**Ride-on studio camera crane with a remote-controlled head**

**Who needs it, and why**
- A television research group studies how live shots change when the camera can travel, rise and turn in one move.
- It builds the crane in its own workshop and refits it between experiments. One is built a year.
- A driver and a camera operator ride on the crane. Both must see the picture.

**Camera work**
- Carry the group's own camera and zoom lens, up to 70 kg. The camera's base takes two M10 screws, 340 mm apart on its centreline.
- Bring the camera's mounting plate from 0.5 m or less to 2.5 m or more above the floor, in 5 s or less. The camera stays level on the way.
- Hold the camera's pan axis at least 2.5 m from the crane's centre of rotation, with the arm level.
- Turn the arm at 25 deg/s or faster, any number of turns in one direction.
- Pan at least 150 deg each way. Tilt from straight down to at least 50 deg up. Both at 50 deg/s or faster.

**Moving about the studio**
- Move off in any direction without turning round first.
- Make a run of 15 m from rest and reach 2.4 m/s in it. Creep at 0.4 m/s without a time limit.
- Pass a doorway 1.25 m wide and 2.5 m high.
- Weigh no more than 2,200 kg without the crew. The floor is level and hard.

**Crew and safety**
- Each seat carries 1,000 N.
- Either rider can stop everything, and so does a loss of supply. Nothing moves again without a deliberate restart.
- The arm stays where it is after a stop, also with the camera taken off.
- No wheel may lift, with the arm in any direction and the camera on or off.

**Supply**
- 240 V three-phase, 16 A, 2 kW, by a trailing cable that also carries the camera's lines.

**Design reasoning**

**What a camera 2.8 m out asks for**

I estimate 160 kg at the arm's tip: camera, cradle, yoke and gooseneck. With a 2,134 mm boom and a head that hangs 677 mm further out, the pan axis stands 2,811 mm from the slew axis. The mounting plate lies 118 mm below the tip pivot. With trunnions 1,840 mm up, swinging the boom from 37 deg down to 31 deg up takes the plate from 438 to 2,821 mm.

Taking off a 70 kg camera unbalances the boom by 70 × 9.81 × 2.134 = 1,465 N m. The lift drive must hold that.

**Six wheels under a round drum**

The boom may point anywhere, so the wheelbase is round. Four wheels on a 400 mm radius leave only 283 mm from centre to tipping line; six leave 346 mm. Four wheels with the same stability would need a drum about 1.25 m wide, which fills the doorway.

One 12B chain turns all six forks together, so the crane crabs in any direction. At about 350 kg a wheel, scrubbing the tyres round at rest takes about 200 N m in all. The 250 cm³ oil motor gives 298 N m through 15 and 24 teeth. That pulls the chain with 298 / 0.073 = 4.1 kN, a seventh of its breaking load.

Three wheels have 40 cm³ hub motors and three have spring-applied brakes. The motors push with 3 × 31 / 0.08 = 1,160 N; rolling takes about 400 N.

**Endless slewing**

A cable wrap would limit the turns, so a rotary joint on the axis passes oil, power and picture. One slewing ring carries weight and tipping moment. Its 144 internal teeth meet an 18-tooth pinion, which turns the 160 cm³ motor's torque into 950 N m.

The slewing inertia is about 2,000 kg m². Reaching 30 deg/s in 1.6 s takes a mean of 650 N m. A 250 cm³ motor, like that of the steering, could do it in 1 s, but would take more oil in a long turn than the pump gives.

**A tail that earns its weight**

Balancing the head takes 160 × 2,134 / 813 = 420 kg at the tail, before the boom's own overhang. A 1,200 mm tail would save about 135 kg but put the cabinet's back 1.7 m behind the axis instead of 1.3 m. I keep 813 mm and put the tank, pump, accumulator and starter there: over 100 kg that would otherwise be plate. The cabinet's own steel, three ballast plates of 63 kg and seven trim weights of 3.6 kg do the rest.

The boom is a 165.1 mm tube with a 4.76 mm wall. The head bends it 3.1 mm at the tip, about 9 Hz. A 114 mm tube of the same wall would sag about 10 mm and sway at 5 Hz, in every picture.

**Keeping the camera level**

A powered levelling axis would have to hold about 920 N m, and a fault would drop the lens. A rod parallel to the boom, 190 mm below it, does this with no drive. At the lowest boom angle it carries 920 / 0.152 = 6 kN in compression. The 44.45 × 3 mm tube buckles at 38 kN.

Two links and two stays hold the tail cabinet upright in the same way. They share one job, so their lengths must agree; right- and left-hand threads let each be set by turning it.

**Lifting with oil**

A geared electric drive at the trunnions was the alternative, but 0.1 deg of backlash is 3.7 mm at the tip. A 63/35 mm ram between the tower's legs has no gears. Its shortest lever is 193 mm, at the top of the travel, where it still pulls 11.85 kN × 0.193 = 2,290 N m at 55 bar, before friction. Its load-holding valve keeps the boom still when the oil is off.

**The hanging head**

Pan and tilt are electric, which keeps oil hoses off the head. Each has a 100 W motor with a brake and a last chain stage: about 317:1 and 70 N m for pan, 300:1 and 60 N m for tilt. The camera's middle lies 102 mm above the tilt axis. Unbalanced, 70 kg there would take 70 × 9.81 × 0.102 = 70 N m when looking down, so the motor and a trim weight hang below the axis.

An index plunger locks the cradle while the camera is changed. Polyurethane buffers end the tilt.

**Materials, for one crane**

Each kilogram at the tip costs 2.6 kg at the tail, so gooseneck, yoke and cradle are mostly aluminium. Boom, tower, platform and chassis are steel.

At one a year nothing earns a casting pattern. Plates are laser-cut with their openings, frames are sawn tube, hubs are turned, and pins are cut from bar and ground. Folds stay open enough for a press brake; the monitor hoods get one side welded on. Only the gooseneck's doubly curved fairing needs a mould, and is drawn from ABS.

Wheel motors, ram, bearings, slewing ring, rotary joint, gear motors, valves and demand potentiometers are bought. The four servo amplifiers are our own boards.

**Oil, cables and stopping**

Full travel speed takes 38.6 l/min, for which a pump would need several kilowatts. A 5 cm³ pump gives 7.1 l/min, and a 24 l accumulator adds 4 l in a quick move. At 0.24 l per metre that is 17 m, or about 20 m with the pump.

Cables follow the boom in a duct and hang in two loops past the pan axis, which unplug at the gooseneck. Two hoses and the mains go up by the tower to the cabinet.

Both stop buttons open a two-channel relay. Pump and amplifiers drop out, the valves close, the freewheel valve lets the wheel motors turn, and the wheel brakes act. Relief valves at 76 bar slow the slew in about 0.7 s and 10 deg; its brake falls afterwards and only holds. Restart needs its own button, with the pedals up and the levers matching their axes.

**Building and reaching it**

Wheel units go into the deck first, then slew drive, chain and rotary joint. The platform follows on its ring, which is bedded in grout, shifted to set the backlash and dowelled. Then come tower, seats and consoles, boom, cabinet, gooseneck and head.

Three hatches open the drum, and the cabinet's back is two doors. The amplifiers slide out on a tray.

**Check against the brief**

- Payload: two slots take the M10 screws and let the camera slide to balance. The yoke's welds are to be tested under 70 kg.
- Height: met, 438 to 2,821 mm. At the bottom a lens hood turning downwards clears the floor by about 20 mm.
- Lift time: met by calculation. From 0.5 to 2.5 m is 56 deg, or 3.8 s at 15 deg/s, which leaves 1.2 s for starting and stopping. Levelling: met by the rod.
- Reach: met, 2,811 mm.
- Slew: 30 deg/s, met by calculation, and no end stop. In a very long turn 25 deg/s, or 4.17 turns a minute, takes 4.17 × 8 × 0.16 = 5.3 l/min of the pump's 7.1. A 250 cm³ motor would take 8.3, and wheels that turned with the arm another 4.17 × 1.6 × 0.25 = 1.7, so that the accumulator would run out after about 2 minutes, or 9 turns. The controller therefore leaves the wheels still while the crane stands, and sets them before it moves off, which takes up to 2 s. The pump's 7.1 l/min leaves out leakage, so the long turn is to be tested.
- Pan and tilt: met, 175 deg each way, 90 deg down and 58 deg up, rated at 60 deg/s.
- Any direction: met by calculation; the tyres' scrubbing torque is to be tested.
- Run and creep: 2.7 m/s, about 20 m, and 0.5 m/s on the pump alone. With the crew on, (1,160 − 400) / 2,100 = 0.36 m/s² gives 2.4 m/s after 8 m. Met by calculation; rolling resistance, the pressure lost in the hoses and, as there is no oil cooler, the oil's temperature in a long creep are to be tested.
- Doorway: met, 1,104 mm over hose elbows and headset pegs, and about 2.2 m high with the boom 14 deg down.
- Mass: met by estimate, 1,900 kg.
- Seats and monitors: one of each per rider; the 1,000 N is to be tested.
- Stops: provided for at both seats and, as the relay drops out with the mains, in a loss of supply; to be tested. With the camera off, the tail presses on the ram with less than 1,465 / 0.193 = 7.6 kN, or 24 bar, which the load-holding valve has to keep in.
- Wheel lift: met by calculation at rest, 108 of 200 mm. In a stop or a change of direction it isn't shown, as 108 + 75 = 183 mm rests on a guessed centre of mass. With the camera on, that should lie near the slew axis. Taking the camera off moves it 70 × 2,811 / 1,830 = 108 mm, and the farthest wheel comes free at half the wheels' radius, 200 mm. With the centre of mass about 1,000 mm up, that leaves (200 − 108) / 1,000 = 0.09 g for stopping and turning. Brakes of 100 N m would stop the crane with 0.2 g, which adds about 200 mm: no margin with the camera on, and a lifted wheel with it off, though the crane tips only beyond 346 mm. So the brakes have 25 N m. With the tyres' rolling they give (3 × 25 / 0.08 + 400) / (1,830 × 9.81) = 0.075 g, which would do for a centre of mass up to 1,200 mm high; its height and place are to be measured before the first run, and brakes and ramp reset if no margin is left. The controller holds its travel ramp and the turning of the wheels, taken together, below 0.075 g too. At 2.7 m/s the wheels then turn at no more than 15 deg/s, so in a fast run the crane answers the handwheel late. They follow the arm too: while it turns at 30 deg/s they fall behind by half its turn, and the crane leaves the course that the driver has set. The controller has yet to be made to slow the run or the slew until they keep up. A brake stop from 2.7 m/s with the crew on takes about 5.7 m instead of 1.9 m, so the speed allowed near people has to be worked out.
- Supply: not settled, about 2 kW with no slack. All draws have to be added up, and the cable's cores listed with the camera's lines, before it is tested.

Some weak spots stay open. The wheels have no suspension, so an uneven floor unloads some of them, perhaps a driven one; how far the tyres make up for that and for unequal wheel heights has to be worked out. The long run needs a charged accumulator. If the travel valve alone fails shut, the wheel motors brake against their relief valves with at least (3 × 48 / 0.08 + 400) / (1,830 × 9.81) = 0.12 g. With the camera off that puts the centre of mass at 108 + 120 = 228 mm, which doesn't tip the crane but lifts a wheel, against the brief. Before release the freewheel valve must be made to open on this fault. The camera hangs by the welds between yoke tubes and crown; an emergency slew stop pushes camera and cradle sideways with about 220 N, 0.56 m below them. The ramp of 1.6 s spares them in normal use, but their fatigue life is to be tested. If they break, a steel strap, bolted over the crown's edge to the web of each leg, holds the camera without slack. With half of the tip's 160 kg on each strap, doubled for the jerk, its 60 × 6.35 mm bend with 1,570 × 49 / 403 = 191 N/mm², below the 235 at which they yield.

**Open points**

The height and place of the centre of mass have to be measured before the first run, and the speed allowed near people worked out before anyone else is in the studio with the moving crane. Before release the supply has to be settled, the controller made to slow the run or the slew until the wheels keep up, the freewheel valve made to open if the travel valve fails shut, and the tyres' part on an uneven floor worked out.

design.py (build123d, millimetres) builds the pieces and their assembly, and ends with product, the parts list, where each made piece names the folder of its shop programs. Its other words: bodies: what moves as one, the first standing still; joins: how the copies of a body hold; joints: a tree, each at 0 in the pose drawn; holds_by: the pair that keeps a setting, or hand, or load; stops: copies that meet at the end of a range; loops: pins that close a linkage; couples: gears, screws, belts and cables; rolls: how it runs on the floor; cables: drawn only; order: each copy with the way it comes from, and how far; show: about six seconds of the product at work; along: threaded on before the wire is fixed; in_place: wound, tied or threaded where it sits; carries: the load of its use; yearly: how many are made in a year; spec: the ratings, loads, sizes and flows of such a product; drives: what moves each axis; tools: tool points with their payload. Part 1 of 9:

FILE: design.py
"""The boom points to -x; the cameraman sits at -y, the driver at +y."""

import math
from functools import cache

from build123d import *


# Stock: inch sheet, plate, bar and tube
GAUGE14, GAUGE11 = 1.9, 3.04
PLATE5, PLATE6, PLATE10, PLATE13, PLATE16, PLATE19 = 4.76, 6.35, 9.53, 12.7, 15.88, 19.05
INCH, WALL = 25.4, 3
TUBE2, TUBE3, TUBE6 = 2 * INCH, 3 * INCH, 6 * INCH
PITCH = {3: 0.5, 4: 0.7, 5: 0.8, 6: 1, 8: 1.25, 10: 1.5, 12: 1.75, 16: 2, 20: 2.5}  # ISO metric coarse
FINE = {10: 1, 16: 1.5, 20: 1.5, 25: 1.5}  # oil ports, the tilt lock and cable entries
STUD = {6: 7, 10: 7, 16: 11}  # how deep a peg or an oil fitting screws in
CLINCH = {4: 5.4, 5: 6.4}  # holes for clinch nuts
CLEAR = {3: 3.4, 4: 4.5, 5: 5.5, 6: 6.6, 8: 9, 10: 11, 12: 13.5, 16: 17.5, 20: 22}
LEAD_IN, SHAFT_LEAD_IN = 0.5, 1

# Chassis
DRUM_D = 1067
DECK_R = DRUM_D / 2 - 2 * GAUGE11
DECK_Z = 228  # underside
DECK_TOP = DECK_Z + PLATE19
SKIRT_Z, SKIRT_ARC, SKIRT_SCREWS = 45, 119.8, (-50, 0, 50)
BAND_Z, BAND_TOP = 5, 70  # the cable guard, set just clear of the floor
BAND_SCREW_Z, BAND_SET = 57, 10  # its screws, and how far it slides on them
HATCH_Z, HATCH_H, HATCH_ARC, HATCH_SCREW, HATCH_HOLE = 105, 100, 29, 13, -6
OPENING_H, OPENING_ARC = 76, 23
ENTRY_D, ENTRY_FLATS, ENTRY_THREAD = 40, 44, 10  # cable entries M40 x 1.5
ELBOW_OUT, ELBOW_DROP, ELBOW_BEND = 45, 45, 25  # the trailing cable's plug points down, so that the cable passes under the slewing hoses
BREAKER_R, BREAKER_ANGLE, BREAKER_SIZE, BREAKER_SCREWS = 475, -30, (70, 100, 95), 118  # the inlet breaker, under the deck

# Wheel units
STEER_CHAIN = dict(pitch=19.05, roller=12.07, inner=11.68, plate=3.7, high=16.1, tooth=11.1)  # 12B-1, which breaks at 28.9 kN: seven times its rated pull
WHEEL_CIRCLE = 21 * STEER_CHAIN["pitch"]
WHEEL_D, TYRE_W, BAND_D, HUB_D, HUB_W = 160, 56, 136, 130, 64
AXLE_D, AXLE_FLATS, AXLE_END = 24, 20, 68
FORK_GAP, FORK_W, FORK_NOSE = 37, 90, 28
CROWN_Z, CROWN_L, CROWN_W = 166, 100, 2 * AXLE_END
STEM_Z = CROWN_Z + PLATE19
STEM_FLANGE_D, STEM_FLANGE, STEM_PILOT, STEM_BOLTS, STEM_TOP = 100, 8, 50, 82, 320
OILWAY, OILWAY_Y, FACE_RING, FACE_RING_SEAT = 9.5, 8.5, (10, 2), (14, 1.5)  # two passages up the stem, and their O-rings on the crown
JOURNAL, JOURNAL_PLAY, JOURNAL_RING, JOURNAL_RINGS = 36, 0.1, (43.5, 3.2), (249, 267, 285)  # the rotary oil joint between the bearings; its glide rings have ISO 7425-2 grooves
OIL_PORTS, PORT_ANGLES, FITTING_L = (258, 276), (100, 124), 22
BANJO_D, BANJO_H, PIPE_D, PIPE_BORE, PIPE_L = 18, 14, 8, 6, CROWN_Z + PLATE19 / 2 - WHEEL_D / 2  # the rigid pipe from crown to axle
JOURNAL_GROOVES = [(JOURNAL_RING[0], z - JOURNAL_RING[1] / 2, z + JOURNAL_RING[1] / 2) for z in JOURNAL_RINGS] + [(42, z - 3, z + 3) for z in OIL_PORTS]  # diameter, from, to
LOWER_SWIVEL = dict(bore=40, outer=68, wide=19, cone=19, cup=14.5, edge=1, roller=6.6, count=22, angle=13.856, lean=12.358, apex=-114.304, middle=126.157)  # taper roller bearing 32008
UPPER_SWIVEL = dict(bore=30, outer=62, wide=17.25, cone=16, cup=14, edge=1, roller=7.5, count=16, angle=13.856, lean=11.927, apex=-100.123, middle=111.295)  # taper roller bearing 30206
SWIVEL_LOW, SWIVEL_HIGH = 242, 292  # the backs of the two cups
SWIVEL_D, SWIVEL_FLANGE_D, SWIVEL_FLANGE, SWIVEL_TOP, SWIVEL_BOLTS = 84, 124, 14, 308, 104  # it ends below the stem nut, whose slots and locking screw lie open
SEAL_W, SEAL_FIT = 8, 0.2
CONE_FIT, SEAT_FIT = 0.02, 0.03  # the interference of a bearing on its shaft, and in its housing; shoulders and nuts hold it
PIN_PLAY, END_GAP = 0.2, 0.3  # of a pin in its lug; under the end washer of a shaft
CHAIN_Z = STEM_Z + STEM_FLANGE + STEER_CHAIN["tooth"] / 2
STEER_TEETH, STEER_MOTOR_TEETH, STEER_MOTOR_R, STEER_MOTOR_ANGLE = 24, 15, 137.1, 30
STEER_SLOT, STEER_SLIDE, SLOT_WASHER = 14, (-18, 2.5), 4  # the motor slides toward the middle to tighten the chain, by up to two links
TOE, TOE_WASHER = 180 / STEER_TEETH, 1.6  # each fork turns half a tooth either way in its sprocket's slots, to set the wheels parallel
KEEPER_D, KEEPER_GAP, KEEPER_L = INCH, 1, 39  # a post behind the chain, so that it can't ride up the teeth where it wraps only four

# Slewing ring, oil motors and rotary joint. The ring is bedded on a film of epoxy grout, shifted in its bolt holes to set the backlash
RING_D, RING_RACE, RING_H, RING_STEP, RING_OUTER_BOLTS, RING_INNER_BOLTS, RING_BOLT_COUNT = 662, 560, 70, 10, 626, 494, 12
MODULE, RING_TEETH, PINION_TEETH, BACKLASH = 3, 144, 18, 0.25
DOWEL_D, DOWEL_L, DOWEL_FIT = 10, 40, 0.02
SLEW_MOTOR_R, SLEW_MOTOR_ANGLE = MODULE * (RING_TEETH - PINION_TEETH) / 2, 210
MOTOR_D, MOTOR_L, MOTOR_FLANGE, MOTOR_FLANGE_T, MOTOR_BOLTS, MOTOR_PILOT = 92, 150, 106, 12, 82, 60
MOTOR_SHOULDER, MOTOR_SHAFT, MOTOR_SEAT, MOTOR_KEY, MOTOR_KEY_TOP = 34, 25, 50, 8, 15.8
UNION_D, UNION_FLANGE_D, UNION_BOLTS, UNION_H, UNION_HEAD, UNION_HEAD_BOLTS = 84, 130, 108, 150, 84, 64
SLEW_POT_D, SLEW_POT_H = 94, 14  # the potentiometer between its body and rotor, which reads the slew 1:1
MANIFOLD_R, MANIFOLD_ANGLE, MANIFOLD_BOLTS = 150, 120, (60, 120)
WAY_D, DECK_WAYS, HOSE_WAY = 48, [(60, -130), (167, -30)], (149, 112)  # holes for hoses; that of a wheel by distance and angle from its stem

# Platform
BEAM_Z, BEAM_Y, BEAM_FRONT, BEAM_REAR = 255, 505, -462, 499
TURNTABLE_Z, TURNTABLE_FRONT, TURNTABLE_HOLE = DECK_TOP + RING_H + RING_STEP, -400, 410
RAIL_Z, RAIL_Y, RAIL_FRONT, RAIL_REAR = BEAM_Z + TUBE6, 477, -760, 494
RAIL_TOP, HALF_WIDTH = RAIL_Z + TUBE3, RAIL_Y + TUBE3 / 2
CROSS_X, BEARER_X = (RAIL_FRONT + INCH, -480), (110, 425)
CROSS_L = 2 * RAIL_Y - TUBE3
FLOOR_REAR, FLOOR_TOP = 42, RAIL_TOP + PLATE6
FLOOR_SCREWS = [(CROSS_X[1], -95), (CROSS_X[1], 95)]
FLOOR_WAYS, FLOOR_WAY_D = [(-620, -60), (-620, 60)], 80
MAINS_X, MAINS_SCREWS = -175, 220  # the mains switch, between the seats
KERB, SIDE_KERB_L, FRONT_KERB_L, KERB_END = 31.75, 250, 100, 25
KERB_Y, KERB_X = HALF_WIDTH - KERB / 2 - 2, RAIL_FRONT + KERB / 2 + 2
NOSE_X, ARM_Y = -870, 265
NOSE_TOP = RAIL_Z + TUBE2
POST, POST_Z, POST_TOP = 63.5, 190, 950
POST_Y = ARM_Y + INCH + POST / 2
GUARD_Z, GUARD_X, GUARD_Y, GUARD_END, GUARD_BEND = 130, -985, 390, -845, 76
GUARD_STAY = [(-900, GUARD_Z + INCH), (-835, GUARD_Z + INCH), (CROSS_X[0], 255), (CROSS_X[0], RAIL_Z)]
GUIDE_RING_D, GUIDE_RING_ROD = 70, 8
FOOT_Y = (-278, -20)
FOOT_FRAME = [(-893, 0), (-850, 0), (-800, 62), (-800, 0), (-770, 0), (-770, 130, 10), (-800, 140, 10), (-893, 22, 10)]
FOOT_BARS = [(-792, 112), (-862, 26)]

# Amplifier box and oil header
BOX_FRONT, BOX_REAR, BOX_W, BOX_Z = NOSE_X - INCH + GAUGE11, -600, 480, 190
DOOR_TOP, DOOR_SCREWS = RAIL_Z - 4, (215, 385)
DOOR_POST_Y = BOX_W / 2 - GAUGE11 - PLATE19 / 2 - 4
SINK, SINK_WALL, SINK_FINS = (110, 35, 50), 6, 13
SINK_SCREWS = [(x, 14.5) for x in (-48, 0, 48)]
BOARD_L, BOARD_W, BOARD_T, BOARD_HOLES, BOARD_PITCH, BOARD_X, BOARD_LIFT = 150, 96, 1.6, (138, 84), 104, -790, 14
PLUGS = {"supply": (69, 23.5), "motor": (69, 0), "valve": (69, -26), "motor demand": (-69, 27), "feedback": (-69, 0), "valve demand": (-69, -27), "limits": (-54, -41)}  # on a servo amplifier
TRAY_FRONT, TRAY_REAR, TRAY_W, SUPPLY_X, SUPPLY_FEET = -880, -608, 424, -658, (60, 300)
TRAY_SCREWS, TRAY_TOP, SUPPLY_H = [(SUPPLY_X, -190), (SUPPLY_X, 190)], BOX_Z + GAUGE14 + PLATE6, 95
BOX_WAY_Y, BOX_WAY_Z, BOX_WAY_D = 150, 350, 70
HEADER_X, HEADER_Y, HEADER_Z, HEADER_SIZE, HEADER_BOLTS = -663, -455, 326, (254, 139.7, 60.325), (150, 80)
HEADER_PORTS, HEADER_PLUGS = [(60, -38), (95, -38), (25, -38)], [(45, 24), (95, 24)]
HEADER_ELBOW = (50, 28)

# Seats and consoles
SEAT_FRONT, SEAT_REAR, SEAT_W, SEAT_TOP = -507, 17, 382, 839
SEAT_Y = HALF_WIDTH - SEAT_W / 2
SEAT_BAR, SEAT_BAR_Y, SEAT_BEND, SEAT_KNEE, SEAT_BACK_H, SEAT_RAKE = 19.05, 170, 50, -85, 425, 9
SEAT_NOSE, SEAT_SCREWS, BACK_SCREWS = -480, (-440, -200), (140, 320)
CUSHION, BACKREST = (383, 372, 86), (310, 372, 52)
CATCH_X, CATCH_Z, PEG_X, PEG_Z = -235, (440, 520), -385, 445
SHELF_FRONT, SHELF_REAR, SHELF_Y = -1010, -776, (-470, -170)  # it ends 650 from the backrest, ahead of the knees
SHELF_TOP = POST_TOP + PLATE6
MONITOR = (300, 240, 200)
NEAR_MONITOR, FAR_MONITOR = (-1225, 1117, 19), (-1082, 752, 54)  # x and z of the lower back edge, and the slope
MONITOR_FEET, HOOD_SCREWS = [(60, -85), (60, 85), (230, -85), (230, 85)], [(280, 75), (280, 140)]
HOOD_TOP, HOOD_SLOPE = (322, 262), 19  # where the hood's roof begins on the monitor, and how far it turns down
HOOD_L, VISOR_L, VISOR_SLOPE = 205, 215, 14
HOOD_EDGE = [(0, -14), (-33, -88, 5), (15, -222, 5), (249, -162, 5), (HOOD_L, -14)]
UNIT_FLANGE, UNIT_BOLTS, UNIT_H, UNIT_SHAFT, UNIT_SQUARE, UNIT_SHOULDER = 76, 60, 50, 22, 17, 56  # demand potentiometer
LEVER_HUB, LEVER_MIDDLE = 24, UNIT_SHOULDER + PLATE16 / 2
HANDWHEEL, HANDWHEEL_D, HANDWHEEL_TUBE, HANDWHEEL_RAKE = (-660, 1165), 280, 17.462, 30  # its rim is 200 above the cushion, clear of the thighs
LEVER_L, LEVER_AT, LEVER_Y = 230, (-400, 770), 40
PAN_BAR_AT, PAN_BAR_Y, PAN_BAR_DIP, DEMAND_BOX_AT = (-826, 1152), -412, 4, (-680, -365)
DEMAND_BOX_SCREWS, DEMAND_BOX_H = (110, 100), 76
ZOOM_BRACKET_Z = 1120  # it carries the zoom box 175 above the cushion, over the thighs
CAPSTAN_DROP, STRUT_Y = 95, -420
STOP_SCREWS, NEAR_STOP_AT = 44, (-650, -245)
FAR_STOP_AT, START_AT, STATION = (-115, 170), (-190, 170), 66  # on the steering pad, beside the handwheel
CONTROLLER_Z, CONTROLLER_SIZE, CONTROLLER_WAY = 650, (100, 76, 55), (-315, 20)  # on the lever stand
RELAY_AT, RELAY_SIZE, RELAY_SCREWS = (-385, -65), (100, 110, 85), 118  # the safety relay, between the seats
PEDAL_X, PEDAL_Y, PEDAL_SCREWS, PEDAL_PIVOT = -628, (215, 385), 116, 45

# Tower
TRUNNION_Z, ROD_DROP = 1840, 190
FOOT_TOP, FOOT_REAR = RAIL_TOP + PLATE13, 500
SEAM_Z, HEAD_R = 1245, 76
TOWER_FRONT, TOWER_REAR = (49, 60), (497, 447)  # x at the foot and at the seam
CHEEK_Y, SKIN_Y, SKIN_FOOT_Y = 165, 405, 510  # the cheeks' inner and the skins' outer faces
TOWER_INSET, HOOD_DROP = 7, 100
TOWER_BOLTS = [(x, y) for x in BEARER_X for y in (-130, -50, 50, 130)]
RAM_FOOT, RAM_LUG, RAM_EYE_W = (280, 740), (330, -130), 40
RAM_BORE, RAM_ROD, RAM_TUBE, RAM_BARREL, RAM_SHUT, RAM_STROKE, RAM_PISTON = 63, 35, 76, 690, 816, 381, (100, 155)  # it bottoms at the boom's lowest, with the lens clear of the floor
FOOT_WAYS, FOOT_WAY_D = [(220, -110), (220, 110)], 90

# Boom and rods
BOOM_L, TAIL_L, BOOM_D, BOOM_DIP = 2134, 813, 165.1, 13.2
BOOM_SHORT = 95  # the tube ends this far from a pivot
ELEVATION = (-37, 31)  # the camera's mount stands 440 to 2820 above the floor
PIVOT = dict(bore=38.12, outer=65.09, wide=18.03, cone=18.29, cup=13.97, edge=1, roller=6.3, count=20, angle=13.9, lean=12.4, apex=-108.7, middle=119.8)  # taper roller bearing LM29749/LM29710
PIVOT_D, PIVOT_SEAT, PIVOT_SPACER = 38.1, 27, 50
PIVOT_BACKING, PIVOT_RELIEF = 59, 3  # the shoulder behind a cup is bored back, clear of the cage
PIVOT_NIP, SHIM = 0.1, 1  # the end screws draw the cones together until the caps seat on the shaft, and shims set that preload: at the trunnions from outside, under the caps
END_HUB_D, END_HUB_HALF, FORK_Y, TIP_NOSE, TAIL_NOSE = 88, 120, 45, 100, 58  # the nose stays 12 outside the sweep of the lens hood
CRADLE_Y, SADDLE_X, TRUNNION_D, TRUNNION_END, TRUNNION_BOLTS = 100, 72, 115, 146, 94
DUCT_FRONT, DUCT_REAR, DUCT_W, DUCT_TOP = -1690, 65, 70, 124
ROD_D, ROD_WALL, ROD_PIN, ROD_SHAFT = 44.45, WALL, 25, 24.95
ROD_EYE_D, ROD_EYE_T, ROD_EYE_W, ROD_THREAD, ROD_SHANK = 60, 22, 31, 24, 94  # rod end ISO 12240-4 K, M24 x 2
ROD_NECK, ROD_NUT, BUNG_HEAD, BUNG_L = 50, 12, 28, 56
LINK_Y = (CHEEK_Y + ROD_EYE_W / 2) / 2
SLEEVE_D, SLEEVE_PLAY, PIN_CAP_D, PIN_CAP_T = 31.75, 0.5, 46, 8
SLEEVE_Y = (ROD_EYE_W + SLEEVE_PLAY) / 2

# Tail cabinet, from the tail pivot
CABINET_FRONT, CABINET_REAR, CABINET_W, CABINET_TOP, CABINET_BOTTOM = 110, 520, 556, 76, -871
HANGER_H, HANGER_L, LUG_Y, LUG_R = 101.6, 544, 125.47, 42
STAY_AT, STAY_Y, STAY_SPACER = (654, -890), CABINET_W / 2 + PLATE19, 10
STAY_PIN_L, PANEL_SCREWS = STAY_SPACER + ROD_EYE_W + 0.2, 40
BALLAST, BALLAST_X, BALLAST_COUNT, BALLAST_BOLTS = (396, 480, 2 * INCH), 316, 3, [(190, 215), (420, -215)]
POCKET, TAIL_WEIGHT, TAIL_WEIGHTS, TAIL_STUDS, TAIL_STUD_L = (100, 300), (280, 140), 7, 200, 120  # trim weights of 3.6 kg hang on two studs behind the lower door
PACK_Z = CABINET_BOTTOM + BALLAST_COUNT * BALLAST[2] + PLATE19
TANK, TANK_Y, TANK_FEET, MOUNT_H, PUMP_BOLTS = (290, 220, 320), -130, (326, 150), 20, 165
RETURN_FILTER, PRESSURE_FILTER, FILTER_PORT = (112, -82), (118, 45), 45  # on the tank's lid, toward the doors
ACCUMULATOR_Y, ACCUMULATOR_D, ACCUMULATOR_L, BLOCK_BOLTS, CHARGING_HOLE = 113, 254, 630, 70, 64
CABINET_WAYS, GROMMET_D, GLAND_D = [(ACCUMULATOR_Y, PACK_Z + 40), (205, PACK_Z + MOUNT_H + TANK[2] + FILTER_PORT), (210, -95)], 32, 32  # for the hoses and the mains
STARTER, STARTER_AT, STARTER_SCREWS = (150, 300, 52), (CABINET_FRONT + 75, -70), 330
HOOP_UP, HOOP_Y, HOOP_D, HOOP_BEND, HOOP_LUG, HOOP_PIN, HOOP_PIN_L = 315, 400, PLATE13, 40, 25, 10, 10
HOOP_KINK, HOOP_END, HANGER_X = (1175, 835), (1530, 882), 490

# Gooseneck and pan drive, from the tip pivot
NECK_HALF, NECK_FRONT, NECK_REAR, NECK_BOTTOM = 135, -65, 55, -248
NECK_IN = NECK_HALF - PLATE10
ARCH = [(NECK_FRONT, 170), (-296, 492), (-512, 612)]
NECK_NOSE, NOSE_LOW, NOSE_HIGH, NOSE_R, NOSE_REAR = -604, 612, 709, 105, -545
SHOULDER = (NECK_REAR, 440)
TIP_CAP_D, TIP_CAP_BOLTS = 116, 90
FAIRING_TOP, FAIRING_REAR, FAIRING_R, FAIRING_EDGE, FAIRING_WALL = 723, 50, 150, 45, 3
PAN_X, PAN_ANGLE = -677, 48
PAN_BEARING = dict(bore=50, outer=90, wide=21.75, cone=20, cup=17, edge=1.5, roller=9.4, count=20, angle=15.996, lean=14.12, apex=-127.99, middle=143.474)  # taper roller bearing 30210
PAN_HUB_D, PAN_FLANGE_D, PAN_BOLTS, PAN_SPIGOT, PAN_FOOT, PAN_SEAL = 170, 205, 188, 150, 609, (65, 10)
PAN_LIMIT, PAN_SWITCHES, SWITCH_Z, SWITCH_SCREWS = 175, [(150, 1), (240, -1)], 662, [(0, -25), (0, 25)]  # the angle of each limit switch, and the way of turning that it ends
PROBE_D, PROBE_OFF, MAGNET = 10, 12, (6, 3)
PAN_LOW, PAN_HIGH, CASE_Z = 642, 722, 748  # the backs of the two cups, and the drive case's underside
CASE_R, CASE_END, CASE_END_W, CASE_H, POT_CAP_D, POT_CAP_H, POT_CAP_BOLTS = 155, 505, 120, 45, 176, 33, 160
CASE_TOP = CASE_Z + PLATE6 + CASE_H + GAUGE11
CASE_POSTS, CASE_SPLIT, CASE_WAY = [(-99, -99), (-99, 99), (470, -42), (470, 42)], -20, 300
PAN_CHAIN = dict(pitch=8, roller=5, inner=3, plate=2, high=7.1, tooth=2.8)  # 05B-1
PAN_TEETH, PAN_CENTRES, PAN_CHAIN_Z, PAN_HUB_L = (95, 15), 422.7, 768, 28
SHOE_AT, SHOE_D, SHOE_THROW, SHOE_H = (340, 46.5), 38.1, 11, 19  # the eccentric that tightens the chain
PAN_MOTOR_Z, PAN_MOTOR_BOLTS, FAIRING_POSTS = 700, 80, [(0, -66), (0, 66)]
SERVO_SHAFT, SERVO_KEY, SERVO_KEY_TOP = 14, 5, 9.3
SERVO_SEAT, SERVO_TEETH_AT = 24, 14
SPINDLE_Z, SPINDLE_FLANGE_D, SPINDLE_BOLTS, SPINDLE_TOP, SPINDLE_KEY = 590, 150, 120, 797, 10
POT_BOLTS, POT_BUSH, POT_WAY = 64, (10, 12), (52, 16)

# Yoke and cradle, from the tilt axis
YOKE_TUBE, YOKE_X, YOKE_Y, YOKE_KNEE, YOKE_CROWN_Y, YOKE_BOTTOM, YOKE_BEND = 28.575, 110, 290, 185, 128, -98, 75
YOKE_WALL = INCH / 4  # the camera hangs by the tubes' welds to the crown
YOKE_RING_D, YOKE_RING_ROD, YOKE_RING_AT = 56, 6, 200
YOKE_WEB, YOKE_WEB_AT = 50, 335  # the web between the tubes of a leg, and its middle up from the knee
STRAP_W, STRAP_TOP, STRAP_SCREW, STRAP_PITCH = 60, 42, 27, 30  # a steel strap from the crown to each web holds the leg if a weld breaks: its width, its length on the crown, and its screws from the bend and apart
YOKE_TOP = SPINDLE_Z - PLATE13 - YOKE_TUBE / 2
YOKE_PLATE_TOP, STUB_D, STUB_SPIGOT, STUB_FLANGE_D, STUB_BOLTS, STUB_SHOULDER = 65, 25, 40, 82, 62, 245
SIDE_Y, TILT_HOUSING_D, TILT_HOUSING_L, TILT_BOLTS = 205, 88, 22, 72
TILT_BEARING = (25, 52, 15)  # 6205
TILT_RANGE, TILT_BACKING = (-90, 58), 44  # the hole on each side of an outer ring
LOCK_R = 72  # an index plunger in the yoke locks the cradle level, for changing the camera
LOCK_D, LOCK_PITCH, LOCK_PIN, LOCK_TRAVEL, LOCK_THREAD, LOCK_AF, LOCK_HEX, LOCK_KNOB, LOCK_KNOBH = 20, 1.5, 12, 12, 33, 22, 10, 33, 32
STOP_POST_D, BUFFER_D, BUFFER_BORE = 38.1, 50, 17  # the post that takes the plunger also meets a buffer at each end of the tilt
BUFFER_PIN, BUFFER_PIN_L, BUFFER_PIN_PLAY = 16, 50, 0.04  # a buffer's pin bears with its shoulder in a reamed hole through the plate
BUFFER_L = BUFFER_PIN_L - PLATE19
TILT_CHAIN = dict(pitch=9.525, roller=6.35, inner=5.72, plate=2.4, high=8.2, tooth=5.3)  # 06B-1
TILT_TEETH, TILT_CENTRES, TILT_CHAIN_Y, TILT_MOTOR_BOLTS = (45, 15), 291.7, 236, 54
TILT_CAP, TILT_CASE = [(0.5, 107), (60, 107), (100, 60), (100, 0.25)], [(100, -0.25), (100, -40), (48, -300), (25, -338), (0.5, -338)]  # they part behind the yoke, and slide off
TILT_CASE_H, TILT_POSTS, TILT_MOTOR_HOLES = 40, [(-38, 88), (38, 88), (0, -115), (0, -220)], 9.5
CRADLE_SIDE = [(62, 110), (104, 62), (135, -170), (135, -245), (95, -385)]
CRADLE_BEAM_X, CRADLE_BEAM_Z, CRADLE_BAR_X, CRADLE_BAR_Z, SLIDE_RAIL_Y = 95, -207, 70, -364, 80
SLIDE_L, SLIDE_W, CAMERA_SCREWS = 460, 230, (-170, 170)
TRIM_L, TRIM_DROP, TRIM_SCREWS, RIVET_NUT = 380, 2, 260, (11, 1.5)  # the weight that balances the cradle; hole and head of its nuts
SLIDE_Z = CRADLE_BEAM_Z + INCH + TUBE2
CAMERA_FRONT, CAMERA_REAR, CAMERA_W, CAMERA_BOTTOM, CAMERA_TOP = -250, 330, 332, -81, 285
LENS_Y, LENS_D, LENS_RINGS, LENS_RING_W, LENS_HOOD, LENS_HOOD_X = 62, 120, (-345, -373), 26, (248, 198), (-400, -525)

LOW = (Align.CENTER, Align.CENTER, Align.MIN)
HIGH = (Align.CENTER, Align.CENTER, Align.MAX)


def sin(degrees):
    return math.sin(math.radians(degrees))


def cos(degrees):
    return math.cos(math.radians(degrees))


def tan(degrees):
    return math.tan(math.radians(degrees))


def polar(radius, angle, centre=(0, 0)):
    return centre[0] + radius * cos(angle), centre[1] + radius * sin(angle)


def heading(a, b):
    return math.degrees(math.atan2(b[1] - a[1], b[0] - a[0]))


def circle_of(diameter, count=4, start=45, centre=(0, 0)):
    return [polar(diameter / 2, start + 360 * k / count, centre) for k in range(count)]


def corners(length, width, centre=(0, 0)):
    return [(centre[0] + i * length / 2, centre[1] + j * width / 2) for i in (-1, 1) for j in (-1, 1)]


def touch(point, centre, radius, hand):
    """Where a line from the point touches the circle, on its left (1) or right (-1)."""
    return polar(radius, heading(centre, point) - hand * math.degrees(math.acos(radius / math.dist(point, centre))), centre)


def along(origin, angle, u, v):
    """The point u along and v across a direction."""
    return polar(v, angle + 90, polar(u, angle, origin))


def across(edge, half):
    """A path that follows a side view at -half, crosses over, and returns at +half."""
    return [(x, -half, z) for x, z in edge] + [(x, half, z) for x, z in edge[::-1]]


# Places
def side(y, x=0, z=0):
    """A side view: the sketch's x and y are x and z, and it is extruded toward -y."""
    return Pos(x, y, z) * Rot(90, 0, 0)


def front(x, y=0, z=0):
    """An end view: the sketch's x and y are y and z, and it is extruded toward +x."""
    return Pos(x, y, z) * Location(Plane.YZ)


def both(inner, thick, x=0, z=0):
    return [side(-inner, x, z), side(inner + thick, x, z)]


def outward(y, x=0, z=0):
    return [side(-y, x, z), Pos(x, y, z) * Rot(-90, 0, 0)]


def sloped(at, angle, y=0):
    """x rises at the angle from a point of the side view."""
    return Pos(at[0], y, at[1]) * Rot(0, -angle, 0)


def radial(radius, angle, z):
    return Rot(0, 0, angle) * front(radius, 0, z)


def on(frames, places):
    frames, places = (v if isinstance(v, list) else [v] for v in (frames, places))
    return [frame * place for frame in frames for place in places]


def spots(points, z=0, under=False):
    return [Pos(x, y, z) * Rot(180 * under, 0, 0) for x, y in points]


FLIP = Rot(180, 0, 0)


# Features
def half_section(*points, edge=LEAD_IN):
    """The half section of a turned piece, (radius, z) counter-clockwise, with its outside corners chamfered."""
    cut = []
    for before, point, after in zip(points[-1:] + points[:-1], points, points[1:] + points[:1]):
        come, go = Vector(point) - Vector(before), Vector(after) - Vector(point)
        if edge and point[0] > 0 and come.normalized().cross(go.normalized()).Z > 0.99:
            cut += [Vector(point) - come.normalized() * edge, Vector(point) + go.normalized() * edge]
        else:
            cut.append(Vector(point))
    return Face(Wire.make_polygon([(p.X, 0, p.Y) for p in cut]))


def outline(points, radius=0):
    """A closed outline; a point's third number, or else the radius, rounds that corner."""
    with BuildSketch(mode=Mode.PRIVATE) as sketch:
        flat = [tuple(p[:2]) for p in points]
        turn = sum(a[0] * b[1] - b[0] * a[1] for a, b in zip(flat, flat[1:] + flat[:1]))
        Polygon(*(flat if turn > 0 else flat[::-1]), align=None)
        for point in points:
            if size := point[2] if len(point) > 2 else radius:
                fillet(sketch.vertices().sort_by_distance((*point[:2], 0))[0], size)
    return sketch.sketch


def folded(points, thick, radius=None):
    """The section of a folded sheet: the points follow one face, and the metal lies to their left. Bends have the inside radius given, or a point's third number."""
    flat = [tuple(p[:2]) for p in points]
    ways = [heading(a, b) for a, b in zip(flat, flat[1:])]
    face, back = [flat[0]], [polar(thick, ways[0] + 90, flat[0])]
    for point, come, go in zip(points[1:], ways, ways[1:]):
        turn = (go - come + 180) % 360 - 180
        inside = point[2] if len(point) > 2 else radius or thick
        face.append((*point[:2], inside + thick * (turn > 0)))
        back.append((*polar(thick / cos(turn / 2), come + turn / 2 + 90, point), inside + thick * (turn < 0)))
    return outline(face + [flat[-1], polar(thick, ways[-1] + 90, flat[-1])] + back[::-1])


def holes(diameter, points):
    """Round holes in the sketch that is open."""
    with Locations(*points):
        Circle(diameter / 2, mode=Mode.SUBTRACT)


def bore(diameter, depth, places, point=False):
    """Holes down from each place, flat-ended or with the drill's point."""
    tip = diameter / 2 * tan(31) * point
    tool = Solid.revolve(half_section((0, -depth - tip), (diameter / 2, -depth), (diameter / 2, 2), (0, 2), edge=0), 360, Axis.Z)
    add([place * tool for place in places], mode=Mode.SUBTRACT)


def tapped(size, depth, places, pitches=PITCH):
    """Blind tapped holes down from each place, drilled three pitches deeper."""
    bore(round(size - pitches[size] + 0.01, 1), depth + 3 * pitches[size], places, point=True)
    bore(size, depth, places)


def box_section(width, height, wall):
    with BuildSketch(mode=Mode.PRIVATE) as sketch:
        RectangleRounded(width, height, 2 * wall)
        RectangleRounded(width - 2 * wall, height - 2 * wall, wall, mode=Mode.SUBTRACT)
    return sketch.sketch


def round_section(diameter, wall=0):
    with BuildSketch(mode=Mode.PRIVATE) as sketch:
        Circle(diameter / 2)
        if wall:
            Circle(diameter / 2 - wall, mode=Mode.SUBTRACT)
    return sketch.sketch


def bent(points, radius, section):
    """Tube or rod bent through the points."""
    with BuildPart() as part:
        with BuildLine() as path:
            FilletPolyline(*points, radius=radius)
        sweep(Plane(points[0], z_dir=Vector(points[1]) - Vector(points[0])) * section, path.wire())
    return part.part


def block(x, y, z, radius=0, mode=Mode.ADD):
    """A block between the limits, with its edges rounded."""
    solid = Solid.make_box(x[1] - x[0], y[1] - y[0], z[1] - z[0], Plane((x[0], y[0], z[0])))
    add(solid.fillet(radius, solid.edges()) if radius else solid, mode=mode)


def rod(diameter, start, end, mode=Mode.ADD):
    way = Vector(end) - Vector(start)
    add(Solid.make_cylinder(diameter / 2, way.length, Plane(start, z_dir=way)), mode=mode)


def keyed_bore(diameter, key, top, z):
    rod(diameter, (0, 0, z[0] - 1), (0, 0, z[1] + 1), Mode.SUBTRACT)
    block((0, top), (-key / 2, key / 2), (z[0] - 1, z[1] + 1), mode=Mode.SUBTRACT)


def square_drive(play=0.2):
    """The square end of a demand potentiometer's shaft, or with play its hole."""
    with BuildSketch(mode=Mode.PRIVATE) as sketch:
        Circle((UNIT_SHAFT + play) / 2)
        Rectangle(UNIT_SQUARE + play, UNIT_SQUARE + play, mode=Mode.INTERSECT)
    return sketch.sketch


def involute(teeth, radii, thin):
    """(radius, half angle) up the flank of a 20 degree tooth that is thinner by so much at the pitch circle."""
    pitch = MODULE * teeth / 2
    base = pitch * cos(20)
    unwound = lambda r: math.tan(a := math.acos(min(base / r, 1))) - a
    return [(r, math.degrees((math.pi * MODULE / 2 - thin) / (2 * pitch) + unwound(pitch) - unwound(r))) for r in radii]


def toothed(teeth, flank):
    """A wheel with a tooth on +x."""
    edges = []
    for k in range(teeth):
        middle = 360 * k / teeth
        up, down = [polar(r, middle - a) for r, a in flank], [polar(r, middle + a) for r, a in flank[::-1]]
        after = polar(flank[0][0], middle + 360 / teeth - flank[0][1])
        edges += [Edge.make_spline([Vector(p) for p in up]), Edge.make_three_point_arc(up[-1], polar(flank[-1][0], middle), down[0]),
                  Edge.make_spline([Vector(p) for p in down]), Edge.make_three_point_arc(down[-1], polar(flank[0][0], middle + 180 / teeth), after)]
    return Face(Wire(edges))


def pitch_radius(chain, teeth):
    return chain["pitch"] / 2 / sin(180 / teeth)


def chain_run(chain, wheels, first):
    """A chain counter-clockwise round wheels (centre, teeth, 1 inside or -1 outside the loop), with a roller at the angle first on the first wheel.
    Gives the rollers, the angle of a roller on each wheel, where each run leaves and meets, and the length in pitches."""
    radii = [hand * pitch_radius(chain, teeth) for _, teeth, hand in wheels]
    count, runs = len(wheels), []
    for k in range(count):
        (a, ra), (b, rb) = [(wheels[i][0], radii[i]) for i in (k, (k + 1) % count)]
        way = heading(a, b) - math.degrees(math.asin((rb - ra) / math.dist(a, b)))
        runs.append((way, polar(ra, way - 90, a), polar(rb, way - 90, b)))
    wraps = [(runs[k][0] - runs[k - 1][0]) * wheels[k][2] % 360 for k in range(count)]
    pitches = sum(w * wheel[1] / 360 + math.dist(*run[1:]) / chain["pitch"] for w, wheel, run in zip(wraps, wheels, runs))
    step, ahead = pitches / round(pitches), (first - runs[-1][0] + 90) * wheels[0][1] / 360 % 1
    rollers, phases = [], []
    for k, (centre, teeth, hand) in enumerate(wheels):
        start = runs[k - 1][0] - 90 * hand
        phases.append(start + hand * ahead * 360 / teeth)
        while ahead < wraps[k] * teeth / 360:
            rollers.append(polar(abs(radii[k]), start + hand * ahead * 360 / teeth, centre))
            ahead += step
        ahead -= wraps[k] * teeth / 360
        while ahead < math.dist(*runs[k][1:]) / chain["pitch"]:
            rollers.append(polar(ahead * chain["pitch"], runs[k][0], runs[k][1]))
            ahead += step
        ahead -= math.dist(*runs[k][1:]) / chain["pitch"]
    return rollers[:round(pitches)], phases, runs, pitches


STEER_MOTOR_AT, SLEW_MOTOR_AT = polar(STEER_MOTOR_R, STEER_MOTOR_ANGLE), polar(SLEW_MOTOR_R, SLEW_MOTOR_ANGLE)
WHEELS_AT = circle_of(2 * WHEEL_CIRCLE, 6, 0)
STEER_WHEELS = [(WHEELS_AT[0], STEER_TEETH, 1), (STEER_MOTOR_AT, STEER_MOTOR_TEETH, -1), *[(at, STEER_TEETH, 1) for at in WHEELS_AT[1:]]]
SHOE_TEETH = math.pi / math.asin(PAN_CHAIN["pitch"] / (SHOE_D + PAN_CHAIN["high"] + 0.06))  # the chain slides round it as round a wheel of so many teeth
PAN_WHEELS = [((0, 0), PAN_TEETH[0], 1), ((PAN_CENTRES, 0), PAN_TEETH[1], 1), (SHOE_AT, SHOE_TEETH, -1)]
SHOE_SCREW = (SHOE_AT[0] - SHOE_THROW, SHOE_AT[1])
TILT_WHEELS = [((0, 0), TILT_TEETH[0], 1), ((0, -TILT_CENTRES), TILT_TEETH[1], 1)]

TIP, TAIL = polar(-BOOM_L, BOOM_DIP, (0, TRUNNION_Z)), polar(TAIL_L, BOOM_DIP, (0, TRUNNION_Z))
ROD_AT = (0, TRUNNION_Z - ROD_DROP)
STAY_FOOT = (STAY_AT[0], TRUNNION_Z + STAY_AT[1])
RAM_HEAD = along((0, TRUNNION_Z), BOOM_DIP, *RAM_LUG)
RAM_L, RAM_FORK = math.dist(RAM_FOOT, RAM_HEAD), RAM_EYE_W / 2 + 0.5
HANGER_TOP, HANGER_END = (TAIL[0] + HANGER_X, TAIL[1] + CABINET_BOTTOM - PLATE19 - HOOP_LUG), (HOOP_END[0], HOOP_END[1] + HOOP_D / 2 + HOOP_LUG)
NECK_SLOPE = heading((NOSE_REAR, NOSE_HIGH - PLATE13), SHOULDER)
NECK_BACK_L = math.dist((NOSE_REAR, NOSE_HIGH - PLATE13), SHOULDER)
SKIN_LEAN = math.degrees(math.atan2(SKIN_FOOT_Y - SKIN_Y, SEAM_Z - FOOT_TOP))
LEG_IN, LEG_OUT = CHEEK_Y + PLATE13, SKIN_Y - PLATE5  # the room between cheek and skin
LEG_FRONT = [(x + TOWER_INSET, z) for x, z in zip(TOWER_FRONT, (FOOT_TOP + 0.1, SEAM_Z))]
LEG_REAR = [(x - TOWER_INSET, z) for x, z in zip(TOWER_REAR, (FOOT_TOP + 0.45, SEAM_Z))]
HOOD_FRONT = touch(LEG_FRONT[1], (0, TRUNNION_Z), HEAD_R - TOWER_INSET, 1)
HOOD_REAR = touch(LEG_REAR[1], (0, TRUNNION_Z), HEAD_R - TOWER_INSET, -1)
HOOP_AT = along(LEG_REAR[0], heading(*LEG_REAR), HOOP_UP, -HOOP_LUG)
LADDER_L = math.dist(LEG_FRONT[1], HOOD_FRONT) - HOOD_DROP
STEER_PHASE, PAN_PHASE, TILT_PHASE = [chain_run(*drive)[1][1] for drive in ((STEER_CHAIN, STEER_WHEELS, 0), (PAN_CHAIN, PAN_WHEELS, PAN_ANGLE), (TILT_CHAIN, TILT_WHEELS, 0))]
PAN_SHOULDER, TILT_SHOULDER = PAN_CHAIN_Z - PAN_MOTOR_Z - SERVO_TEETH_AT, TILT_CHAIN_Y - SIDE_Y - SERVO_TEETH_AT
END_CONE, TRUNNION_CONE = [end - PIVOT_SEAT + PIVOT["wide"] for end in (END_HUB_HALF, TRUNNION_END)]
ROD_START = ROD_NECK + ROD_NUT + BUNG_HEAD
GUARD_PATH = across([(GUARD_END, 0), (GUARD_X, 0)], GUARD_Y)
SEAT_PATH = across([(SEAT_NOSE, SEAT_TOP + SEAT_BAR / 2), knee := (SEAT_KNEE, SEAT_TOP + SEAT_BAR / 2), polar(SEAT_BACK_H, 90 - SEAT_RAKE, knee)], SEAT_BAR_Y)
HOOP_PATH = across([polar(HOOP_LUG, heading(HOOP_AT, HOOP_KINK), HOOP_AT), HOOP_KINK, HOOP_END], HOOP_Y)
YOKE_PATH = [(0, s * y, z) for s in (-1, 1) for y, z in [(YOKE_Y, YOKE_BOTTOM), (YOKE_Y, YOKE_KNEE), (YOKE_CROWN_Y, YOKE_TOP)][::-s]]

WHEELS = [Pos(x, y) for x, y in WHEELS_AT]
SWIVELS = [Rot(0, 0, 60 * k) * Pos(WHEEL_CIRCLE) for k in range(6)]
SWIVEL_HOLES = circle_of(SWIVEL_BOLTS, start=HOSE_WAY[1] - 45)
SWIVEL_PORTS = [radial(SWIVEL_D / 2, angle, z) for angle, z in zip(PORT_ANGLES, OIL_PORTS)]
CROWN_PORTS, AXLE_PORTS = [[radial(AXLE_END, angle, z) * Rot(0, 0, turn) for angle in (90, 270)] for z, turn in ((CROWN_Z + PLATE19 / 2, -90), (WHEEL_D / 2, 90))]
HOSE_WAYS = [tuple(place.position)[:2] for place in on(SWIVELS, spots([polar(*HOSE_WAY)]))]
SPROCKET_BOLTS = on(WHEELS, spots(circle_of(STEM_BOLTS), STEM_Z + STEM_FLANGE + STEER_CHAIN["tooth"]))
KEEPERS = circle_of(2 * (WHEEL_CIRCLE + pitch_radius(STEER_CHAIN, STEER_TEETH) + KEEPER_GAP) + STEER_CHAIN["high"] + KEEPER_D, 6, 0)[2:]
RING_DOWELS = circle_of(RING_OUTER_BOLTS, 2, 90)
BREAKER = Rot(0, 0, BREAKER_ANGLE) * Pos(BREAKER_R, 0, DECK_Z) * FLIP
BREAKER_FEET = circle_of(BREAKER_SCREWS, 2, 90)
THIRDS = [Rot(0, 0, a) for a in (240, 0, 120)]
STEER_MOTOR = Pos(*STEER_MOTOR_AT, DECK_TOP) * Rot(0, 0, STEER_MOTOR_ANGLE) * FLIP
SLEW_MOTOR = Pos(*SLEW_MOTOR_AT, DECK_Z) * Rot(0, 0, SLEW_MOTOR_ANGLE)
MANIFOLD = Rot(0, 0, MANIFOLD_ANGLE) * Pos(MANIFOLD_R, 0, DECK_Z)
ROTOR_SCREWS, MAINS_FEET = circle_of(UNION_HEAD_BOLTS)[1:3], circle_of(MAINS_SCREWS, 2, 0, (MAINS_X, 0))
SEATS = [Pos(0, -SEAT_Y), Pos(0, SEAT_Y)]
SEAT_BACK = sloped((SEAT_KNEE, SEAT_TOP + SEAT_BAR / 2), 90 - SEAT_RAKE)
MONITORS = [sloped(NEAR_MONITOR[:2], NEAR_MONITOR[2], -POST_Y), sloped(FAR_MONITOR[:2], FAR_MONITOR[2], POST_Y)]
HOOD = sloped(HOOD_TOP, -HOOD_SLOPE)
HEADER = side(HEADER_Y, HEADER_X, HEADER_Z)
STEERING = sloped(HANDWHEEL, -HANDWHEEL_RAKE, POST_Y)
LEVER = side(LEVER_Y, *LEVER_AT)
PAN_BAR = side(PAN_BAR_Y, *PAN_BAR_AT)
CAPSTAN = Pos(PAN_BAR_AT[0], PAN_BAR_Y + PLATE10, PAN_BAR_AT[1] - CAPSTAN_DROP) * Rot(-90, 0, 0)
ZOOM_BOX = Pos(*DEMAND_BOX_AT, ZOOM_BRACKET_Z + PLATE10)
STOPS, START = [Pos(*NEAR_STOP_AT, ZOOM_BRACKET_Z + PLATE10), STEERING * Pos(*FAR_STOP_AT)], STEERING * Pos(*START_AT)
STATION_HOLES = corners(STOP_SCREWS, STOP_SCREWS)[::3]
CONTROLLER, RELAY = side(LEVER_Y, LEVER_AT[0], CONTROLLER_Z), Pos(*RELAY_AT, FLOOR_TOP)
RELAY_FEET = circle_of(RELAY_SCREWS, 2, 0, RELAY_AT)
PEDALS = [Pos(PEDAL_X, y, FLOOR_TOP) for y in PEDAL_Y]
BOARDS = [Pos(BOARD_X, (k - 1.5) * BOARD_PITCH, BOX_Z + GAUGE11) for k in range(4)]
BOOM = sloped((0, TRUNNION_Z), BOOM_DIP)
POT_EARS = circle_of(TRUNNION_BOLTS, 2, 90)
BOOM_ENDS = [BOOM * Pos(-BOOM_L) * Rot(0, 0, 180), BOOM * Pos(TAIL_L)]
RAM = sloped(RAM_FOOT, heading(RAM_FOOT, RAM_HEAD))
NECK, CABINET = Pos(TIP[0], 0, TIP[1]), Pos(TAIL[0], 0, TAIL[1])
NECK_BACK = sloped((NOSE_REAR, NOSE_HIGH - PLATE13), NECK_SLOPE)
PAN = NECK * Pos(PAN_X, 0, 0)
PAN_MOTOR = PAN * Pos(PAN_CENTRES, 0, PAN_MOTOR_Z)
YOKE = PAN * Rot(0, 0, PAN_ANGLE)
YOKE_LEAN = heading((YOKE_Y, YOKE_KNEE), (YOKE_CROWN_Y, YOKE_TOP)) - 90
YOKE_RING = YOKE * Pos(-YOKE_X, YOKE_Y, YOKE_KNEE) * Rot(YOKE_LEAN, 0, 0) * Pos(0, (YOKE_TUBE + YOKE_RING_D + YOKE_RING_ROD) / 2, YOKE_RING_AT)
YOKE_WEBS = [YOKE * Rot(0, 0, turn) * Pos(0, YOKE_Y, YOKE_KNEE) * Rot(YOKE_LEAN, 0, 0) * side(PLATE10 / 2, 0, YOKE_WEB_AT) for turn in (0, 180)]
YOKE_STRAPS = on(YOKE_WEBS, Rot(0, 90, 0))  # x points out of the web, and y up the leg
STRAP_BEND = (0, (SPINDLE_Z - YOKE_KNEE - PLATE10 / 2 * sin(YOKE_LEAN)) / cos(YOKE_LEAN) - YOKE_WEB_AT)
STRAP_SCREWS = [flat * front(PLATE6, 0, s * STRAP_PITCH / 2) for flat in (Pos(), Pos(*polar(STRAP_SCREW, 180 - YOKE_LEAN, STRAP_BEND)) * Rot(0, 0, 90 - YOKE_LEAN)) for s in (-1, 1)]
TILT_MOTOR = YOKE * side(-SIDE_Y, 0, -TILT_CENTRES)
PACK = CABINET * Pos(BALLAST_X, 0, PACK_Z)
TANK_LID = PACK * Pos(0, TANK_Y, MOUNT_H + TANK[2])
FRONT_ROD = sloped((TIP[0], TIP[1] - ROD_DROP), BOOM_DIP)
TAIL_RODS = [sloped(ROD_AT, BOOM_DIP, y) for y in (-LINK_Y, LINK_Y)] + [sloped(STAY_FOOT, BOOM_DIP, s * (STAY_Y + STAY_SPACER + ROD_EYE_W / 2 + 0.1)) for s in (-1, 1)]
TRIM = YOKE * front(CRADLE_BEAM_X + INCH, 0, CRADLE_BEAM_Z - TRIM_DROP)

# Earth screws of chassis, platform, boom, cabinet and gooseneck
DECK_EARTH, TURNTABLE_EARTH, BOOM_EARTH, CABINET_EARTH, NECK_EARTH = (470, -130), (-290, 0), (75, -70), (STARTER_AT[0] + 90, STARTER_AT[1] + 75), (0, 115)
TAG_T = 1.7
EARTHS = [Pos(*DECK_EARTH, DECK_Z) * Rot(0, 0, 75) * FLIP, Pos(*TURNTABLE_EARTH, TURNTABLE_Z + PLATE19), BOOM * outward(CRADLE_Y + PLATE13, *BOOM_EARTH)[1],
          CABINET * Pos(*CABINET_EARTH, CABINET_TOP) * Rot(0, 0, -155) * FLIP, NECK * side(NECK_IN, *NECK_EARTH)]


def rod_ends(length, distance=0):
    """The two ends of a rod that lies along x, with z pointing along it from each pin."""
    return [front(distance), Pos(length) * Rot(0, 0, 180) * front(distance)]


STAY_PINS = outward(STAY_Y, *STAY_FOOT) + on(CABINET, outward(STAY_Y, *STAY_AT))


# Standard parts
@cache
def screw_shape(standard, size, length):
    key = {3: 2.5, 4: 3, 5: 4, 6: 5, 8: 6, 10: 8, 12: 10, 16: 14}[size]
    with BuildPart() as screw:
        shank = [(0, -length), (size / 2 - 0.6, -length), (size / 2, 0.6 - length), (size / 2, 0)]
        if standard == "ISO4017":
            flats, high = {5: (8, 3.5), 8: (13, 5.3), 10: (16, 6.4), 12: (18, 7.5), 16: (24, 10)}[size]
            revolve(half_section(*shank, (0, 0), edge=0), axis=Axis.Z)
            with BuildSketch():
                RegularPolygon(flats / 2, 6, major_radius=False)
            extrude(amount=high)
        else:
            if standard == "ISO4762":
                r, high = {4: 7, 5: 8.5, 6: 10, 8: 13, 10: 16, 12: 18, 16: 24}[size] / 2, size
                head = [(r, 0), (r, 0.9 * high), (r - 0.1 * high, high)]
            else:
                r, high, key = {3: (2.8, 2.4, 2), 4: (3.8, 2.2, 2.5), 5: (4.75, 2.75, 3), 6: (5.25, 3.3, 4), 8: (7, 4.4, 5), 10: (8.75, 5.5, 6)}[size]
                head = [(r, 0), (r, 0.15 * high), (0.85 * r, 0.55 * high), (0.48 * r, high)]
            revolve(half_section(*shank, *head, (0, high), edge=0), axis=Axis.Z)
            with BuildSketch(Plane.XY.offset(high)):
                RegularPolygon(key / 2, 6, major_radius=False)
            extrude(amount=-0.55 * high, mode=Mode.SUBTRACT)
    return screw.part


def nut_shape(size, flats, high):
    with BuildPart() as nut:
        with BuildSketch():
            RegularPolygon(flats / 2, 6, major_radius=False)
            holes(size, [(0, 0)])
        extrude(amount=high)
    return nut.part


def ring_shape(inside, outside, high):
    """A washer, a shaft seal or one ring of a ball bearing."""
    with BuildPart() as ring:
        extrude(round_section(outside, (outside - inside) / 2), high)
    return ring.part


def slotted_nut_shape(size, outside, high):
    with BuildPart() as nut:
        extrude(round_section(outside, (outside - size) / 2), high)
        with PolarLocations(outside / 2, 4):
            Box(5, 5, high, align=LOW, mode=Mode.SUBTRACT)
    return nut.part


def set_screw_shape(size, length):
    with BuildPart() as screw:
        revolve(half_section((0, -length), (size / 2 - 0.6, -length), (size / 2, 0.6 - length), (size / 2, 0), (0, 0), edge=0), axis=Axis.Z)
        with BuildSketch():
            RegularPolygon(size / 4, 6, major_radius=False)
        extrude(amount=-size / 2, mode=Mode.SUBTRACT)
    return screw.part

def shoulder_screw_shape(shoulder, length, size, thread_l, head):
    """ISO 7379. head: its diameter, height and key."""
    (across_head, high, key), end = head, -length - thread_l
    with BuildPart() as screw:
        revolve(half_section((0, end), (size / 2, end), (size / 2, -length), (shoulder / 2, -length), (shoulder / 2, 0), (across_head / 2, 0), (across_head / 2, high), (0, high)), axis=Axis.Z)
        with BuildSketch(Plane.XY.offset(high)):
            RegularPolygon(key / 2, 6, major_radius=False)
        extrude(amount=-4, mode=Mode.SUBTRACT)
    return screw.part


def make_hoop_pin():
    return shoulder_screw_shape(HOOP_PIN, HOOP_PIN_L, 8, 13, (16, 7, 5))


def make_flange_nut():
    with BuildPart() as nut:
        add(nut_shape(10, 15, 10))
        extrude(round_section(21.8, 5.9), 2)
    return nut.part


def clinch_nut_shape(size, body):
    with BuildPart() as nut:
        revolve(half_section((size / 2, -0.9), (CLINCH[size] / 2, -0.9), (CLINCH[size] / 2, 0), (body / 2, 0), (body / 2, 2), (size / 2, 2), edge=0), axis=Axis.Z)
    return nut.part


def make_rivet_nut():
    r, head = RIVET_NUT[0] / 2, RIVET_NUT[1]
    with BuildPart() as nut:
        revolve(half_section((4, -16.5), (r, -16.5), (r, 0), (8, 0), (8, head), (4.5, head), (4.5, -8.5), (4, -8.5), edge=0), axis=Axis.Z)
    return nut.part


def o_ring_shape(bore_d, cord):
    with BuildPart() as ring:
        Torus((bore_d + cord) / 2, cord / 2)
    return ring.part


def shaft_seal_shape(shaft, housing, wide):
    """Its lip presses on the shaft, and its rubber rim in the housing."""
    return ring_shape(shaft - 2 * SEAL_FIT, housing + SEAL_FIT, wide)


def make_earth_tag():
    with BuildPart() as tag:
        with BuildSketch():
            SlotCenterPoint((4.5, 0), (9, 0), 8.5)
            holes(5.3, [(0, 0)])
        extrude(amount=TAG_T)
        rod(4.8, (8.75, 0, 2.45), (15.75, 0, 2.45))
    return tag.part


def standoff_shape(length):
    """Hexagon standoff M5, male and female."""
    with BuildPart() as post:
        with BuildSketch():
            RegularPolygon(4, 6, major_radius=False)
        extrude(amount=length)
        Cylinder(2.5, 6, align=HIGH)
        bore(5, 12, [Pos(0, 0, length)])
    return post.part


def key_shape(width, high, length):
    """Parallel key DIN 6885 A; it lies along z, and stands out along x."""
    with BuildPart() as key:
        with BuildSketch(Plane.YZ):
            SlotOverall(length, width, rotation=90)
        extrude(amount=high)
    return key.part


def cup_shape(bearing):
    """The outer ring of a taper roller bearing, with its back on z = 0."""
    slope, apex, wide = tan(bearing["angle"]), bearing["apex"], bearing["cup"]
    with BuildPart() as cup:
        Cylinder(bearing["outer"] / 2, wide, align=LOW)
        fillet(cup.edges().filter_by(GeomType.CIRCLE).sort_by(Axis.Z)[0], bearing["edge"])
        Cone(0.04 - apex * slope, 0.04 + (wide - apex) * slope, wide, align=LOW, mode=Mode.SUBTRACT)
    return cup.part
